We want to sell a hitch-mounted lever bird breaster to duck and goose hunters. They come back to the truck with a pile of birds, and plucking or knife work in the cold is slow. This tool should take the breast and wings off in one pull, with no blade on it, for birds up to 7 kg. Reckon on 400 a year.

It goes in a 2 in receiver, so the part that plugs in is 50.8 mm square, within 0.3 mm with its coating. The owner's own 5/8 in (15.9 mm) pin crosses it 65 mm inside the receiver's mouth. Keep at least 350 mm clear between the mouth and the working head, for the bumper and elbows. Trucks and people differ in height, so let it adjust over at least 250 mm, in steps of 120 mm or less. One person carries it, so 12 kg at most. The hand's pull should at least double at the breast, wherever the bird sits. Expect a 200 N pull, and nothing should take a set at 1.5 times that. People also push down with 200 N to seat a bird, and someone will shove the top sideways with 200 N, with the same margin.

It lives outdoors with blood, mud and road salt, and gets hosed and brushed after every hunt. Whatever touches meat can't rust or flake, and the moving part has to come off for washing without tools. It may stay on the truck between fields, so nothing can swing loose. We're a general metal fabricator: sawing, machining, laser cutting, bending, MIG and TIG welding. Local suppliers do castings, forgings, mouldings, turned parts, plating, powder coating and the usual hardware.

**Design reasoning**

## What one pull does to the tool

The working pull is 200 N, so I size for 300 N at the far end of the lever, square to it, through the whole stroke. The seating push is 200 N down, and the side shove is 200 N at the tip of the upright bar, both with the same 1.5 margin.

A height range of 250 mm in steps of 120 mm or less needs at least four positions. Blood and daily washing split the tool in two: a bare stainless head that touches meat, and a coated steel mount that does not.

## Holding the carcass while the breast leaves

The bird slides down over two members at once. One stays still and holds the carcass; the other swings forward and takes the breast and wings.

| Choice | Options | Decision |
|---|---|---|
| Lever layout | Bird between pivot and hand, or pivot between them | Bird between. For 2:1 with the bird at 314 mm, a straight lever the other way needs 628 mm below the pivot, where the base is only 70 mm away |
| Fixed member | Second round bar behind the lever, or a U-channel around it | Channel. Two 19 mm bars stand 38 mm deep in the bird; the lever nests in a channel 26 mm deep |
| Open stop | Edge of the channel's back, or a separate pin further behind | Separate pin. The channel's edge lies under 20 mm behind the pivot and would take over 6 kN at a 200 N pull |
| Height | Reversible cranked arm, screw clamp, or pinned post | Pinned post. A reversible arm gives two heights; a clamp relies on friction between greasy, coated faces |

The channel leans back 10°. The bar's weight then lies behind its pivot, so it rests against the top of the channel's back without a spring. A second pin, 168 mm above the pivot, locks it there for the road.

## The bar, its pivot and its stop

The bar is solid 19.05 mm round stainless, reaching 684 mm above the pivot and 62 mm below. That puts mid-grip at 628 mm, twice as far out as the channel's top at 314 mm. A 426 mm bar would double the pull only for birds up to 185 mm from the pivot. It swings about 100° and ends level. Its tail passes through a window in the channel's back and meets a 12 mm stop pin 58 mm behind the pivot.

With 300 N at the tip and the bar on its stop:

- Moment at the pivot: 300 × 0.684 = 205 N·m.
- Stop force: 205 / 0.058 = 3.5 kN. Pivot force: 3.5 + 0.3 = 3.8 kN.
- Bar at its cross hole: 205,200 / 592 mm³ = 347 MPa. Annealed 304 yields at about 210 MPa, so I call for cold-drawn bar of at least 450 MPa.
- Pivot pin, 7.94 mm, with the load spread over the bar's width: 13,400 N·mm / 49.1 mm³ = 273 MPa. The pins are also cold-drawn, at 450 MPa. A 6.35 mm pin would see about 530 MPa. The upper pin is the same size, so either fits either hole.
- Stop pin, loaded at mid-span: about 140 MPa.

The channel is 20.5 mm wide inside, which leaves the bar 1.45 mm of side play in all. Its worst bending comes with the bird at the very top, 260 mm above the platform: about 170 N·m over 860 mm³, or 198 MPa, just under the yield of annealed 304.

## Carrying the pull down to the receiver

Two 2.5 mm webs stand against the channel's outer walls and join base, channel and platform. Lips on three edges stiffen them. The stop pin bridges the gap between them. It is round and open, so water runs off it, and the right web has a 40 × 50 mm opening for hose and brush.

The platform measures 152 × 124 mm and falls 5° to the front, so water runs off. Its front slot lets the bar swing down through it.

Four M6 bolts join the base to the post plate. The worst tilt is about 230 N·m about the base's front edge. Over 135 mm to the rear pair, that is 0.85 kN a bolt.

The post is 40 mm square and slides in a sleeve with a 41.3 mm bore. A 15.9 mm hitch pin carries it in double shear, and the square section stops it turning. Holes every 101.6 mm give four heights. A fifth hole is out of use, since the post plate lands on the sleeve first.

The worst lever arm comes part-way through the stroke:

- Post at the sleeve's mouth: 300 × 1.121 = 336 N·m, over 4,860 mm³ = 69 MPa.
- Arm at the receiver's mouth: 300 × 1.487 = 446 N·m, over 8,520 mm³ = 52 MPa.

## Stock, sheet and welds at 400 a year

This number does not repay a casting pattern or press tool, so every made piece starts as stock tube, bar or sheet.

| Piece | Material | Process | What it asks of the shape |
|---|---|---|---|
| Arm, post | Mild steel S235 tube | Saw, drill, powder coat | Stock sections, one 17 mm hole size |
| Sleeve | Mild steel S235 tube | Saw, drill, broach, powder coat | Bore clears the post with both coats |
| Gusset, post plate | Mild steel S235, 6 mm | Laser cut, tumble, powder coat | One thickness for both |
| Base, platform | Stainless 304, 4 and 3 mm | Laser cut, tumble, passivate | Rounded corners, clearance holes |
| Channel | Stainless 304, 3 mm | Laser cut, bend, drill, polish, passivate | 4 mm inside radius; pin holes drilled after bending, so they line up |
| Webs | Stainless 304, 2.5 mm | Laser cut, bend, tumble, passivate | Lips stop short of the corners |
| Stop pin | Stainless 304 bar | Saw, tumble, passivate | 0.4 mm play in the right web |
| Lever bar | Stainless 304 bar, cold-drawn | Saw, mill, polish, passivate | Both cross holes in one plane |

**Bought parts:** two 5/16 in stainless lock pins with square wire bails, a bent 5/8 in hitch pin with a hairpin clip, and four stainless M6 × 25 bolts with nylon-insert nuts.

## Building it so every weld can be reached

1. Weld the sleeve to the arm, then the gusset. Weld the post plate to the post. Coat the two weldments apart.
2. Drop the post into the sleeve and fit the hitch pin and clip.
3. For the head, weld the channel to the base, then the left web.
4. Weld the stop pin all round while its side is open. Add the right web over its end and weld from outside.
5. Slide the platform round the channel from behind and weld it. Passivate the head and bolt it on.
6. Lay the bar in from the front, then fit the pivot pin and the lock pin.

## Does it answer the brief?

- **Receiver fit: to be tested.** At nominal size the arm is 50.8 mm, or 50.96 mm with its coat, and its 17 mm hole passes the 15.9 mm pin. Stock tube can vary by more than the 0.14 mm that is left, so each length must be gauged.
- **350 mm clear: met.** There are 386 mm from the mouth to the tip of the stowed bar, which leans 6 mm past the base's rear edge.
- **Height: met where the receiver is high enough.** The range is 305 mm, in steps of 101.6 mm.
- **12 kg: met.** Arm 2.7, sleeve and gusset 1.7, post and plate 2.6, head 2.1, bar 1.6 and bought parts 0.3 make 11.0 kg.
- **Doubled pull: met.** From mid-grip the ratio is 628 / 125 = 5:1 with the bird 125 mm from the pivot, and 628 / 314 = 2:1 at the channel's very top.
- **300 N without a set: to be tested.** The bar, pins, channel, post and arm pass by the sums above, the channel with only 6% to spare; the channel, webs and welds need a proof pull.
- **200 N seating push: met.** Spread along one side edge, with the 1.5 margin, it puts about 90 MPa in the platform.
- **Side shove with margin: missed.** The thin webs stand only 26.5 mm apart, and I estimate first local yield from as little as 230 N near the channel's top, 362 mm above the base. The bar's tip stands 742 mm above it, where that becomes 230 × 362 / 742, or about 110 N, against the 300 N needed. The webs must be thicker and the base checked with them, for 300 N at that tip and proved by a shove there, and the weight limit leaves about 1 kg for that.
- **No blade: met.** The bar's slanted point is blunted to 0.6 mm.
- **Birds to 7 kg: to be tested.** The weight is well inside the seating load, but the channel ends 260 mm above the platform, which is short for a long goose. If it proves too short, the channel must be longer and, with only 6% to spare, stronger too, and the bar longer with it to keep 2:1. That one pull takes off breast and wings isn't shown either, and must be tried on ducks and geese.
- **Washing: met. Rust: not shown.** Every made piece that touches meat is bare stainless, and the bar comes out with two pins and no tools. But 304 can pit and stain in road salt, so it must pass a salt test before release or give way to 316. The mount's coat, which the sliding post rubs, needs that test too. Where the webs lap on the channel, only unbroken welds keep blood out.
- **Nothing loose on the road: met.** The upper pin locks the bar. Some rattle remains.

**Trade-offs I accept, and what stays open**

- A bar left to fall open has no buffer. It may reach the 390 N at the tip where the bar starts to yield at its cross hole, so this stays open: the blow must be worked out, also for a bar still pulled as the breast tears free, and the stop needs a buffer if the bar can't take it.
- The bar stands 370 mm above the channel, though one hand needs only 112 mm. Held below its end, it multiplies the pull less.
- The post has no clamp screw and can rock by about 0.3° (1 mm over 201 mm, with both coats).
- At the lowest setting the post hangs 303 mm below the arm, so a low receiver cannot use it. That leaves 203 mm of range against 250 mm, which is open too: the brief must name the lowest receiver, and the post and its holes may have to change.

The model that follows still has the 2.5 mm webs. I won't release it until they are changed.

design.py (build123d, millimetres) builds the pieces and their assembly, and ends with product, the parts list, where each made piece names the folder of its shop programs. Its other words: bodies: what moves as one, the first standing still; joins: how the copies of a body hold; joints: a tree, each at 0 in the pose drawn; after: joints that move first; holds_by: the pair that keeps a setting, or hand, or load; flexible: thin and springy; stops: copies that meet at the end of a range; order: each copy with the way it comes from, and how far; show: about six seconds of the product at work; stands: false if it is held, hung or bolted down; mounted: what a wall, door or bench holds; comes_out: pulls right out; bends: pressed aside as the other moves; carries: the load of its use; yearly: how many are made in a year; spec: the ratings, loads, sizes and flows of such a product; turn: leaves its place by turning.

FILE: design.py
"""Hitch-mounted lever bird breaster. The operator stands at +x, the vehicle at -x."""
from math import acos, asin, cos, degrees, radians, sin, tan

from build123d import *


# Mount: square steel tube and plate
ARM_W, ARM_L, ARM_R = 50.8, 585, 6  # shank for a 2 in (class III) receiver
ARM_WALL = 3.2
RECEIVER_HOLE_AT = 76  # from the arm's end, for the receiver's 5/8 in pin
HITCH_HOLE, HITCH_CSK = 17, 20
SLEEVE_W, SLEEVE_H, SLEEVE_WALL, SLEEVE_R = 50.8, 203, 4.8, 8
SLEEVE_BORE = 41.3  # broached to 1-5/8 in: no seam bead is left, and the largest stock post slides
HITCH_Z = 62  # the sleeve's cross hole
POST_W, POST_R, POST_PITCH = 40, 4, 101.6
POST_WALL, POST_L, POST_FOOT, POST_HOLES = 3, 555, 60, 5
PLATE_T, GUSSET_LEG = 6, 127  # the gusset is cut from the same plate
BASE_L, BASE_W, BASE_R, BASE_T = 155, 102, 10, 4
BOLT_X, BOLT_Y = 115, 68  # between centres
BOLT_D, BOLT_L, BOLT_AF, BOLT_HEAD, BOLT_HOLE = 6, 25, 10, 4, 6.6
NUT_H, NUT_COLLAR_D, NUT_COLLAR_H = 5.2, 9.4, 1.8

# Head: stainless sheet and bar
SHEET_T, WEB_T = 3, 2.5
CHANNEL_BEND_R, LIP_BEND_R = 4, 2.5  # inside
LEAN = 10
PIVOT_X, PIVOT_H = 51.5, 70  # from the middle of the base's top
LOCK_AT, PIN_HOLE = 168, 8.2  # the lock pin, from the pivot
BAR_YIELD = 450
BAR_D, BAR_TAIL, BAR_TOP, BAR_MITRE, BAR_NOSE_R = 19.05, 62, 684, 45, 0.6
CHANNEL_W, CHANNEL_TOP = 26.5, 314
CHANNEL_BACK, CHANNEL_FRONT = -16, 10  # from the pivot
WINDOW_TOP = 16  # above the pivot; it clears the swinging tail
STOP_AT, STOP_D, STOP_HOLE = 58, 12, 12.4  # the open stop, behind the pivot, over the end of the tail
SHOULDER_DROP, SHOULDER_R, SHOULDER_TIP_R = 18, 45, 8
PLATFORM_L, PLATFORM_W, PLATFORM_R, PRONG_R = 152, 124, 18, 10
PLATFORM_H, PLATFORM_SLOPE, SLOT_PLAY = 124, 5, 0.3  # its underside, over the base's middle; it falls to the front
WEB_REAR, WEB_FRONT = -58, 61  # at its foot
WEB_REAR_LEAN, WEB_FRONT_LEAN, WEB_NOTCH = 2, 6, 10
WASH_X, WASH_Z, WASH_L, WASH_H, WASH_R = -24, 46, 40, 50, 15  # wash-out opening in the right web
LIP_ANGLE, LIP_L, LIP_R, LIP_GAP = 45, 8.5, 3, 1.5
FOOT_ANGLE = 30  # the foot lip stands steeply, so that a brush reaches into its corner with the base

# Bought pins and clip
LOCK_D, LOCK_L, LOCK_HEAD_D, LOCK_HEAD_L = 7.94, 74, 12, 7
BAIL_WIRE, BAIL_SPAN, BAIL_REACH, BAIL_HANG = 2, 65.5, 46, 18
BAND_L, BAND_T = 10, 0.5  # crimped round the bail's two wires
PIVOT_HEAD_Y, LOCK_HEAD_Y = 39, 47.5
HITCH_D, HITCH_TIP, HITCH_BEND_AT, HITCH_TURN = 15.9, 57, -30, 15
HITCH_BEND, HITCH_BEND_R, HITCH_LEG = 68, 26, 18
CLIP_Y, CLIP_WIRE, CLIP_HOLE, CLIP_LOOP_R, CLIP_LOOP_AT = 48.5, 3, 4, 13, 33
CLIP_LEG, CLIP_WAIST, CLIP_LIP, CLIP_PRELOAD = 24, 56, 35, 0.2

# Places that follow from the sizes
POST_Z = HITCH_Z - POST_FOOT
PLATE_Z = POST_Z + POST_L
BASE_TOP = PLATE_Z + PLATE_T + BASE_T
BOLTS = [(x * BOLT_X / 2, y * BOLT_Y / 2) for x, y in ((-1, -1), (1, -1), (1, 1), (-1, 1))]
POST_HOLES_AT = [POST_FOOT + i * POST_PITCH for i in range(POST_HOLES)]
# Stowed, the bar leans a little further than the channel and rests on the top of its back: the closed stop
BAR_TILT = degrees(asin((-CHANNEL_BACK - SHEET_T - BAR_D / 2) / CHANNEL_TOP))
SWING = 90 + LEAN + BAR_TILT  # the bar ends level
BAR_HOLES = (0, LOCK_AT)
CHANNEL_HOLES = [(-at * sin(radians(BAR_TILT)), at * cos(radians(BAR_TILT))) for at in BAR_HOLES]
CHANNEL_R = CHANNEL_BEND_R + SHEET_T
WALL_ROOT = CHANNEL_BACK + CHANNEL_R  # where the channel's bends end
WEB_FOOT = (LIP_BEND_R + WEB_T) * sin(radians(FOOT_ANGLE)) + LIP_L * cos(radians(FOOT_ANGLE))
STOP_X, STOP_Z = PIVOT_X - STOP_AT, PIVOT_H + (BAR_D + STOP_D) / 2
STOP_L = CHANNEL_W + WEB_T
LEANING = Pos(PIVOT_X, 0, BASE_TOP + PIVOT_H) * Rot(Y=-LEAN)
STOWED = LEANING * Rot(Y=-BAR_TILT)
SLOPING = Pos(Z=BASE_TOP + PLATFORM_H) * Rot(Y=PLATFORM_SLOPE)


def square_tube(width, wall, radius, length, holes_at):
    """A tube along z, drilled through along y, with chamfered mouths."""
    with BuildPart() as tube:
        with BuildSketch():
            RectangleRounded(width, width, radius)
            RectangleRounded(width - 2 * wall, width - 2 * wall, radius - wall, mode=Mode.SUBTRACT)
        extrude(amount=length)
        for side in (1, -1):
            with Locations(*[Plane((0, side * width / 2, z), z_dir=(0, side, 0)) for z in holes_at]):
                CounterSinkHole(HITCH_HOLE / 2, HITCH_CSK / 2, depth=width / 2, counter_sink_angle=90)
    return tube.part


def make_arm():
    return square_tube(ARM_W, ARM_WALL, ARM_R, ARM_L, [ARM_L - RECEIVER_HOLE_AT])


def make_sleeve():
    return square_tube(SLEEVE_W, (SLEEVE_W - SLEEVE_BORE) / 2, SLEEVE_R, SLEEVE_H, [HITCH_Z])


def make_post():
    return square_tube(POST_W, POST_WALL, POST_R, POST_L, POST_HOLES_AT)


def make_gusset():
    with BuildPart() as gusset:
        with BuildSketch():
            Polygon((0, 0), (0, GUSSET_LEG), (-GUSSET_LEG, 0), align=None)
        extrude(amount=PLATE_T)
    return gusset.part


def bolting_plate(thickness):
    with BuildPart() as plate:
        with BuildSketch():
            RectangleRounded(BASE_L, BASE_W, BASE_R)
        extrude(amount=thickness)
        with Locations(*BOLTS):
            Hole(BOLT_HOLE / 2)
    return plate.part


def make_post_plate():
    return bolting_plate(PLATE_T)


def make_base():
    return bolting_plate(BASE_T)


def channel_side():
    """The channel from the side, about the pivot: slanted foot, window and rounded shoulder."""
    def foot(x):
        return x, -PIVOT_H / cos(radians(LEAN)) - x * tan(radians(LEAN))

    heel = WALL_ROOT + SHEET_T / 2  # the window runs right through both bends
    corner, shoulder = (heel, WINDOW_TOP), (CHANNEL_FRONT, CHANNEL_TOP - SHOULDER_DROP)
    with BuildSketch() as side:
        with BuildLine():
            Polyline((heel, CHANNEL_TOP), (CHANNEL_BACK, CHANNEL_TOP), (CHANNEL_BACK, WINDOW_TOP),
                     corner, foot(heel), foot(CHANNEL_FRONT), shoulder)
            RadiusArc((heel, CHANNEL_TOP), shoulder, SHOULDER_R)
        make_face()
        fillet(side.vertices().sort_by_distance(corner)[0], SHEET_T / 2)
        fillet(side.vertices().sort_by_distance(shoulder)[0], SHOULDER_TIP_R)
    return side.sketch


def make_channel():
    side = channel_side()
    with BuildPart() as channel:
        with BuildSketch():
            for inset, mode in ((0, Mode.ADD), (SHEET_T, Mode.SUBTRACT)):
                with Locations((CHANNEL_BACK + inset, 0)):
                    RectangleRounded(2 * CHANNEL_W, CHANNEL_W - 2 * inset, CHANNEL_R - inset,
                                     align=(Align.MIN, Align.CENTER), mode=mode)
        extrude(amount=CHANNEL_TOP, both=True)
        with BuildSketch(Plane.XZ):
            add(side)
        extrude(amount=CHANNEL_W, both=True, mode=Mode.INTERSECT)
        with Locations(Plane.XZ), Locations(*CHANNEL_HOLES):
            Hole(PIN_HOLE / 2)
    return channel.part


def web_corners():
    """The web's flat face, anticlockwise from its rear top corner; the top follows the platform."""
    slope = tan(radians(PLATFORM_SLOPE))

    def top(x, lean):
        rise = (PLATFORM_H - WEB_FOOT - x * slope) / (1 + tan(radians(lean)) * slope)
        return Vector(x + rise * tan(radians(lean)), WEB_FOOT + rise)

    return [top(WEB_REAR, WEB_REAR_LEAN), Vector(WEB_REAR, WEB_FOOT),
            Vector(WEB_FRONT, WEB_FOOT), top(WEB_FRONT, -WEB_FRONT_LEAN)]


def web_lips():
    """Both ends and the angle of the rear, foot and front lips, which stop short of the corners."""
    corners = web_corners()
    return [(a + (b - a).normalized() * LIP_GAP, b - (b - a).normalized() * LIP_GAP, angle)
            for a, b, angle in zip(corners, corners[1:], (LIP_ANGLE, FOOT_ANGLE, LIP_ANGLE))]


def web_openings(right):
    """The pivot pin's opening runs through the front bend. The right web also takes the stop pin, and a brush."""
    with BuildSketch() as openings:
        with Locations(Pos(PIVOT_X, PIVOT_H) * Rot(Z=WEB_FRONT_LEAN) * Pos(X=WEB_NOTCH)):
            SlotCenterToCenter(2 * WEB_NOTCH, WEB_NOTCH)
        if right:
            with Locations((STOP_X, STOP_Z)):
                Circle(STOP_HOLE / 2)
            with Locations((WASH_X, WASH_Z)):
                RectangleRounded(WASH_L, WASH_H, WASH_R)
    return openings.sketch


def web_lip(start, end, angle):
    """A stiffening lip on the edge from start to end: its bend, and its flat with rounded corners."""
    with BuildPart() as bend:
        with BuildSketch(Plane.XZ):
            Rectangle((end - start).length, WEB_T, align=Align.MIN)
        revolve(axis=Axis((0, 0, WEB_T + LIP_BEND_R), (-1, 0, 0)), revolution_arc=angle)
    with BuildPart() as flat:
        extrude(bend.faces().filter_by(GeomType.PLANE).sort_by(Axis.Y)[0], LIP_L)
        fillet(flat.faces().sort_by(Axis.Y)[0].edges().sort_by(SortBy.LENGTH)[:2], LIP_R)
    edge = Plane(start, x_dir=end - start, z_dir=(0, 0, 1))
    return edge * bend.part, edge * flat.part


def web_plate(right):
    bends, flats = zip(*[web_lip(*lip) for lip in web_lips()])
    openings = web_openings(right)
    with BuildPart() as web:
        with BuildSketch():
            Polygon(*web_corners(), align=None)
        extrude(amount=WEB_T)
        add(bends)
        extrude(openings, 2 * LIP_L, dir=(0, 0, 1), mode=Mode.SUBTRACT)
        add(flats)
    return web.part


def make_left_web():
    return web_plate(right=False)


def make_right_web():
    return mirror(web_plate(right=True), Plane.XY)


def make_stop_pin():
    """Stands on a ring that the laser marks on the left web, and ends in the right web's hole"""
    with BuildPart() as stop:
        Cylinder(STOP_D / 2, STOP_L, align=(Align.CENTER, Align.CENTER, Align.MIN))
    return stop.part


def make_platform():
    back = SLOPING.inverse() * LEANING * Plane.YZ.offset(CHANNEL_BACK).location
    slot_end = Axis((0, 0, SHEET_T), (1, 0, 0)).intersect(Plane(back)).X  # against the channel's back
    with BuildPart() as platform:
        with BuildSketch() as outline:
            RectangleRounded(PLATFORM_L, PLATFORM_W, PLATFORM_R)
            with Locations((slot_end, 0)):
                RectangleRounded(PLATFORM_L, CHANNEL_W + 2 * SLOT_PLAY, CHANNEL_R,
                                 align=(Align.MIN, Align.CENTER), mode=Mode.SUBTRACT)
            fillet(outline.vertices().group_by(Axis.X)[-1].sort_by(Axis.Y)[1:3], PRONG_R)
        extrude(amount=SHEET_T)
    return platform.part


def bar_side():
    """The bar from the side, about the pivot: its tip is slanted, and the point is blunted."""
    r = BAR_D / 2
    with BuildSketch() as side:
        Polygon((-r, -BAR_TAIL), (r, -BAR_TAIL), (r, BAR_TOP - BAR_D * tan(radians(BAR_MITRE))), (-r, BAR_TOP), align=None)
        fillet(side.vertices().sort_by(Axis.Y)[-1], BAR_NOSE_R)
    return side.sketch


def make_lever_bar():
    side = bar_side()
    with BuildPart() as bar:
        with BuildSketch(Plane.XY.offset(-BAR_TAIL)):
            Circle(BAR_D / 2)  # solid
        extrude(amount=BAR_TAIL + BAR_TOP)
        with BuildSketch(Plane.XZ):
            add(side)
        extrude(amount=BAR_D, both=True, mode=Mode.INTERSECT)
        with Locations(Plane.XZ), Locations(*[(0, z) for z in BAR_HOLES]):
            Hole(PIN_HOLE / 2)
    return bar.part


def make_lock_pin():
    """Bought. The shank points to -y from under the head; the bail hinges in the head's cross hole."""
    with BuildPart() as pin:
        with BuildSketch(Plane.XZ):
            Circle(LOCK_HEAD_D / 2)
        extrude(amount=-LOCK_HEAD_L)
        fillet(pin.edges().filter_by(GeomType.CIRCLE), 1)
        with BuildSketch(Plane.XZ):
            Circle(LOCK_D / 2)
        extrude(amount=LOCK_L)
        chamfer(pin.edges().sort_by(Axis.Y)[0], 1)
        with Locations(Plane.YZ), Locations((LOCK_HEAD_L / 2, 0)):
            Hole(BAIL_WIRE / 2 + 0.1)
    return pin.part


def make_bail():
    """Bought with its pin: a doubled wire from the head, square round the channel, to an eye on the tip."""
    head, tip = LOCK_HEAD_L / 2, LOCK_HEAD_L / 2 - BAIL_SPAN
    fork, pair, eye = LOCK_HEAD_D / 2 + 1.5 * BAIL_WIRE, BAIL_WIRE / 2 + 0.05, (LOCK_D + BAIL_WIRE) / 2 + 0.1
    half = [(pair, head, 0), (fork, head, 0), (pair, head, -0.45 * BAIL_REACH), (pair, head, -BAIL_REACH),
            (pair, tip, -BAIL_REACH), (pair, tip, -0.3 * BAIL_REACH), (eye, tip, -BAIL_WIRE), (eye, tip, 0)]
    with BuildPart() as bail:
        with BuildLine() as wire:
            FilletPolyline(*half, radius=BAIL_WIRE)
            mirror(about=Plane.YZ)
            ThreePointArc((eye, tip, 0), (0, tip, eye), (-eye, tip, 0))
        with BuildSketch(Plane(half[0], z_dir=(1, 0, 0))):
            Circle(BAIL_WIRE / 2)
        sweep(path=wire.wire())
        with BuildSketch(Plane.XY.offset(-BAIL_REACH / 2)), Locations((0, head)):
            SlotCenterToCenter(2 * pair, BAIL_WIRE + 2 * BAND_T)
        extrude(amount=-BAND_L)
    return bail.part


def make_hitch_pin():
    """Bought. It lies along y, and its handle hangs toward -z."""
    with BuildPart() as pin:
        with BuildLine(Plane.YZ) as path:
            Line((HITCH_TIP, 0), (HITCH_BEND_AT, 0))
            bend = CenterArc((HITCH_BEND_AT, -HITCH_BEND_R), HITCH_BEND_R, 90, HITCH_BEND)
            Line(bend @ 1, bend @ 1 + (bend % 1) * HITCH_LEG)
        with BuildSketch(Plane.XZ.offset(-HITCH_TIP)):
            Circle(HITCH_D / 2)
        sweep(path=path.wire())
        chamfer([end.edge() for end in pin.faces().filter_by(GeomType.PLANE)], 1.5)
        with Locations((0, CLIP_Y)):
            Hole(CLIP_HOLE / 2)
    return pin.part


def make_clip():
    """Bought. The straight leg lies in the hitch pin's cross hole, and the waved leg is sprung over the pin."""
    grip, bend = (HITCH_D + CLIP_WIRE) / 2 - CLIP_PRELOAD, 1.5 * CLIP_WIRE
    waist = Vector(grip + bend, 0).rotate(Axis.Z, CLIP_WAIST)  # centre of the bend between the loop and the grip
    mouth = Vector(waist.X, -waist.Y)
    loop = Vector(CLIP_LOOP_R, CLIP_LOOP_AT)
    out = (waist - loop).normalized().rotate(Axis.Z, degrees(acos((CLIP_LOOP_R + bend) / (waist - loop).length)))
    with BuildPart() as clip:
        with BuildLine() as wire:
            leg = Line((0, -CLIP_LEG), (0, CLIP_LOOP_AT))
            leg = TangentArc(leg @ 1, loop + out * CLIP_LOOP_R, tangent=leg % 1)
            leg = Line(leg @ 1, waist - out * bend)
            for end in (waist.normalized() * grip, mouth.normalized() * grip, mouth + Vector(-bend, 0).rotate(Axis.Z, CLIP_LIP)):
                leg = TangentArc(leg @ 1, end, tangent=leg % 1)
            Line(leg @ 1, leg @ 1 + (leg % 1) * CLIP_LEG / 2)  # lead-in
        with BuildSketch(Plane.XZ.offset(CLIP_LEG)):
            Circle(CLIP_WIRE / 2)
        sweep(path=wire.wire())
    return clip.part


def make_bolt():
    """Bought: ISO 4017 M6."""
    with BuildPart() as bolt:
        with BuildSketch():
            RegularPolygon(BOLT_AF / 2, 6, major_radius=False)
        extrude(amount=BOLT_HEAD)
        Cone(BOLT_AF / 2 + BOLT_HEAD, BOLT_AF / 2, BOLT_HEAD, align=(Align.CENTER, Align.CENTER, Align.MIN), mode=Mode.INTERSECT)
        Cylinder(BOLT_D / 2, BOLT_L, align=(Align.CENTER, Align.CENTER, Align.MAX))
        chamfer(bolt.edges().sort_by(Axis.Z)[0], 0.6)
    return bolt.part


def make_nut():
    """Bought: ISO 10511 M6."""
    with BuildPart() as nut:
        with BuildSketch():
            RegularPolygon(BOLT_AF / 2, 6, major_radius=False)
        extrude(amount=NUT_H)
        with BuildSketch(Plane.XY.offset(NUT_H)):
            Circle(NUT_COLLAR_D / 2)
        extrude(amount=NUT_COLLAR_H, taper=20)
        Hole(BOLT_D / 2)
    return nut.part


PIVOT_PIN = STOWED * Pos(0, PIVOT_HEAD_Y, 0) * Rot(Y=-BAIL_HANG)
LOCK_PIN = STOWED * Pos(0, LOCK_HEAD_Y, LOCK_AT) * Rot(Y=-BAIL_HANG)
HITCH_PIN = Pos(Z=HITCH_Z) * Rot(Y=HITCH_TURN)

if __name__ == "__main__":
    lock_pin, bail, bolt, nut = make_lock_pin(), make_bail(), make_bolt(), make_nut()
    assembly = Compound(children=[
        Location((-SLEEVE_W / 2, 0, ARM_W / 2), (0, -90, 0)) * make_arm(),  # Arm-1
        Location() * make_sleeve(),  # Sleeve-1
        Location((-SLEEVE_W / 2, PLATE_T / 2, ARM_W), (90, 0, 0)) * make_gusset(),  # Gusset-1
        Location((0, 0, POST_Z)) * make_post(),  # Post-1
        Location((0, 0, PLATE_Z)) * make_post_plate(),  # Post plate-1
        Location((0, 0, BASE_TOP - BASE_T)) * make_base(),  # Base-1
        LEANING * make_channel(),  # Channel-1
        Location((0, -CHANNEL_W / 2, BASE_TOP), (90, 0, 0)) * make_left_web(),  # Left web-1
        Location((0, CHANNEL_W / 2, BASE_TOP), (90, 0, 0)) * make_right_web(),  # Right web-1
        Location((STOP_X, -CHANNEL_W / 2, BASE_TOP + STOP_Z), (-90, 0, 0)) * make_stop_pin(),  # Stop pin-1
        SLOPING * make_platform(),  # Platform-1
        STOWED * make_lever_bar(),  # Lever bar-1
        *[place * lock_pin for place in (PIVOT_PIN, LOCK_PIN)],  # Lock pin
        *[place * bail for place in (PIVOT_PIN, LOCK_PIN)],  # Bail
        HITCH_PIN * make_hitch_pin(),  # Hitch pin-1
        HITCH_PIN * Location((0, CLIP_Y, 0), (90, 0, 0)) * make_clip(),  # Hairpin clip-1
        *[Location((x, y, BASE_TOP)) * bolt for x, y in BOLTS],  # Bolt
        *[Location((x, y, PLATE_Z), (180, 0, 0)) * nut for x, y in BOLTS],  # Nut
    ])


def point(place, *at):
    return list((place * Pos(*at)).position)


def way(place, *along):
    return list((place * Pos(*along)).position - place.position)


STEEL = {"material": "mild steel S235", "finish": "black paint"}  # black powder coat
STAINLESS = {"material": "stainless steel 304", "finish": "stainless steel 304"}
WIRE_LOCK_PIN = {"bought": f"wire lock pin 5/16 x 2-1/2 in with square double bail, cold-drawn stainless, yield {BAR_YIELD} MPa",
                 "finish": "stainless steel 304"}
UP, NEAR, FAR = [0, 0, 1], [0, -1, 0], [0, 1, 0]
HEAD = ["Base-1", "Channel-1", "Left web-1", "Right web-1", "Stop pin-1", "Platform-1"]
BOLT_COPIES, NUT_COPIES = ([f"{name}-{i + 1}" for i in range(len(BOLTS))] for name in ("Bolt", "Nut"))
CLIP_OFF, HITCH_HOME, HITCH_OUT, BAIL_OPEN, LOCK_OUT = 40, -10, 90, 90, 60
LOCK_HOME = CHANNEL_W / 2 - LOCK_HEAD_Y
BAIL_FREE = {"lock pin.turn": BAIL_HANG - 90, "lock pin.slide": LOCK_HOME}  # the bail stands clear of the channel
PIVOT_HOME = -22  # the head meets the right web
PIVOT_BAIL_FREE = {"pivot pin.turn": BAIL_HANG - 90, "pivot pin.slide": -18}  # as far in as the shut bail lets it
POST_DROP = SLEEVE_H - PLATE_Z

product = {
    "name": "Hitch-mounted lever bird breaster",
    "yearly": 400,

    "pieces": {
        "Arm": {"folder": "arm", **STEEL},
        "Sleeve": {"folder": "sleeve", **STEEL},
        "Gusset": {"folder": "gusset", **STEEL},
        "Post": {"folder": "post", **STEEL},
        "Post plate": {"folder": "post_plate", **STEEL},
        "Base": {"folder": "base", **STAINLESS},
        "Channel": {"folder": "channel", **STAINLESS},
        "Left web": {"folder": "left_web", **STAINLESS},
        "Right web": {"folder": "right_web", **STAINLESS},
        "Stop pin": {"folder": "stop_pin", **STAINLESS},
        "Platform": {"folder": "platform", **STAINLESS},
        "Lever bar": {"folder": "lever_bar", **STAINLESS},
        "Lock pin": {**WIRE_LOCK_PIN, "material": "stainless steel 304", "grams": 34},
        "Bail": {**WIRE_LOCK_PIN, "material": "stainless spring steel 301", "grams": 8, "flexible": True},
        "Hitch pin": {"bought": "bent hitch pin 5/8 x 3 in, zinc-plated", "material": "mild steel S235",
                      "finish": "zinc steel", "grams": 210},
        "Hairpin clip": {"bought": "hairpin clip, 3 mm wire, for a 5/8 in pin, zinc-plated", "material": "spring steel",
                         "finish": "zinc steel", "grams": 10, "flexible": True},
        "Bolt": {"bought": f"ISO4017 M{BOLT_D}x{BOLT_L}", **STAINLESS},
        "Nut": {"bought": f"ISO10511 M{BOLT_D}", **STAINLESS},
    },
    "bodies": {
        "mount": ["Arm-1", "Sleeve-1", "Gusset-1"],
        "post": ["Post-1", "Post plate-1", *HEAD, *BOLT_COPIES, *NUT_COPIES],
        "lever": ["Lever bar-1"],
        "pivot pin": ["Lock pin-1"],
        "pivot bail": ["Bail-1"],
        "lock pin": ["Lock pin-2"],
        "bail": ["Bail-2"],
        "hitch pin": ["Hitch pin-1"],
        "clip": ["Hairpin clip-1"],
    },

    "joins": [
        # MIG fillet welds; the arm's sides meet the sleeve's round corners in flare-bevel welds
        ["Arm-1", "Sleeve-1", "weld"], ["Gusset-1", "Arm-1", "weld"], ["Gusset-1", "Sleeve-1", "weld"],
        ["Post plate-1", "Post-1", "weld"],
        # TIG welds, unbroken, so that they seal
        ["Channel-1", "Base-1", "weld"], ["Platform-1", "Channel-1", "weld"],
        *[[web, other, "weld"] for web in ("Left web-1", "Right web-1")
          for other in ("Base-1", "Channel-1", "Stop pin-1", "Platform-1")],
    ],
    "joints": [
        {"name": "clip", "type": "slide", "on": "hitch pin", "moves": "clip", "at": point(HITCH_PIN, 0, CLIP_Y, 0),
         "axis": way(HITCH_PIN, 0, 0, 1), "range": [0, CLIP_OFF], "comes_out": True, "holds_by": ["Hairpin clip-1", "Hitch pin-1"]},
        # It goes in until its bend meets the sleeve. It can also turn in its holes
        {"name": "hitch pin", "type": "slide", "on": "mount", "moves": "hitch pin", "at": [0, 0, HITCH_Z], "axis": NEAR,
         "range": [HITCH_HOME, HITCH_OUT], "comes_out": True, "after": {"clip": CLIP_OFF}},
        # Four heights: the post plate lands on the sleeve before the top hole reaches the pin
        {"name": "height", "type": "slide", "on": "mount", "moves": "post", "at": [0, 0, SLEEVE_H], "axis": UP,
         "range": [POST_DROP, SLEEVE_H - POST_Z + 5], "comes_out": True, "after": {"clip": CLIP_OFF, "hitch pin": HITCH_OUT},
         "holds_by": ["Hitch pin-1", "Post-1"]},
        # With its bail shut it turns and floats until the wire meets the channel; open, it turns all round
        {"name": "lock pin", "type": "turn-slide", "on": "post", "moves": "lock pin", "at": point(STOWED, 0, 0, LOCK_AT),
         "axis": FAR, "range": {"turn": [2 * BAIL_FREE["lock pin.turn"], 0], "slide": [LOCK_HOME, LOCK_OUT]}, "comes_out": True,
         "after": {"bail": BAIL_OPEN}},
        # A finger springs the eye off the tip first. Past half a turn it swings on until it meets something
        {"name": "bail", "type": "hinge", "on": "lock pin", "moves": "bail", "at": point(LOCK_PIN, 0, LOCK_HEAD_L / 2, 0),
         "axis": way(LOCK_PIN, 1, 0, 0), "range": [0, 180], "after": BAIL_FREE, "holds_by": ["Bail-2", "Lock pin-2"]},
        # The pivot pin comes out in the same way, to free the bar for washing
        {"name": "pivot pin", "type": "turn-slide", "on": "post", "moves": "pivot pin", "at": point(STOWED, 0, 0, 0),
         "axis": FAR, "range": {"turn": [2 * PIVOT_BAIL_FREE["pivot pin.turn"], 0], "slide": [PIVOT_HOME, LOCK_OUT]},
         "comes_out": True, "after": {"pivot bail": BAIL_OPEN}},
        {"name": "pivot bail", "type": "hinge", "on": "pivot pin", "moves": "pivot bail", "at": point(PIVOT_PIN, 0, LOCK_HEAD_L / 2, 0),
         "axis": way(PIVOT_PIN, 1, 0, 0), "range": [0, 180], "after": PIVOT_BAIL_FREE, "holds_by": ["Bail-1", "Lock pin-1"]},
        {"name": "lever", "type": "hinge", "on": "post", "moves": "lever", "at": point(LEANING, 0, 0, 0), "axis": FAR,
         "range": [0, SWING], "after": {"bail": BAIL_OPEN, "lock pin.slide": LOCK_OUT}, "holds_by": "hand"},
    ],
    "stops": [
        {"joint": "lever", "at": 0, "between": ["Lever bar-1", "Channel-1"]},
        {"joint": "lever", "at": SWING, "between": ["Lever bar-1", "Stop pin-1"]},
        {"joint": "height", "at": POST_DROP, "between": ["Post plate-1", "Sleeve-1"]},
    ],
    "bends": [["Bail-1", "Lock pin-1"], ["Bail-2", "Lock pin-2"], ["Hairpin clip-1", "Hitch pin-1"]],
    "order": [
        {"put": ["Arm-1"]},
        {"put": ["Sleeve-1"], "from": [1, 0, 0], "travel": 30},
        {"put": ["Gusset-1"], "from": [-1, 0, 1], "travel": 30},
        {"group": "post", "steps": [
            {"put": ["Post-1"]},
            {"put": ["Post plate-1"], "from": UP, "travel": 30}]},
        # The mount and the post are powder coated apart, before they go together
        {"put": ["@post"], "from": UP, "travel": 220},
        {"put": ["Hitch pin-1"], "from": NEAR, "travel": HITCH_OUT},
        {"put": ["Hairpin clip-1"], "from": way(HITCH_PIN, 0, 0, 1), "travel": CLIP_OFF},
        {"group": "head", "steps": [
            {"put": ["Base-1"]},
            {"put": ["Channel-1"], "from": UP, "travel": 30},
            {"put": ["Left web-1"], "from": NEAR, "travel": 60},
            # The stop pin is welded all round while its side is open, and to the right web from outside
            {"put": ["Stop pin-1"], "from": FAR, "travel": 30},
            {"put": ["Right web-1"], "from": FAR, "travel": 60},
            {"put": ["Platform-1"], "from": way(SLOPING, -1, 0, 0), "travel": 160}]},
        {"put": ["@head"], "from": UP, "travel": 30},
        {"put": BOLT_COPIES, "from": UP, "travel": 30},
        {"put": NUT_COPIES, "from": [0, 0, -1], "travel": 30},
        {"put": ["Lever bar-1"], "from": way(LEANING, 1, 0, 0), "travel": 70},
        # Each pin goes in with its bail swung open, and the bail is then sprung shut
        {"put": ["Lock pin-1", "Bail-1"], "from": FAR, "travel": 70},
        {"put": ["Lock pin-2", "Bail-2"], "from": FAR, "travel": 70},
    ],
    "show": [
        {"move": BAIL_FREE, "seconds": 0.6},
        {"move": {"bail": BAIL_OPEN}, "seconds": 0.5},
        {"move": {"lock pin.slide": LOCK_OUT}, "seconds": 0.7},
        {"move": {"lever": SWING}, "seconds": 1.8},
        {"move": {"lever": 0}, "seconds": 1.3},
        {"move": {"lock pin.slide": LOCK_HOME}, "seconds": 0.6},
        {"move": {"bail": 0}, "seconds": 0.4},
        {"move": {"lock pin.turn": 0, "lock pin.slide": 0}, "seconds": 0.4},
    ],
    "carries": [{"on": ["Platform-1"], "newtons": 200}],  # a goose, pushed down onto the platform
    "spec": {
        "mates": [["Arm-1", "2 in receiver"]],
        "loads": [{"joint": "lever", "newtons": 200},
                  {"on": "Channel-1", "newtons": 840, "way": [1, 0, 0], "at": point(LEANING, CHANNEL_BACK, 0, 150)},  # the carcass
                  {"on": "Lever bar-1", "newtons": 200, "way": FAR, "at": point(STOWED, 0, -BAR_D / 2, BAR_TOP - BAR_D)}],  # a shove
    },
    "stands": False,
    "mounted": ["Arm-1"],  # in the vehicle's receiver, by the vehicle's own pin
}
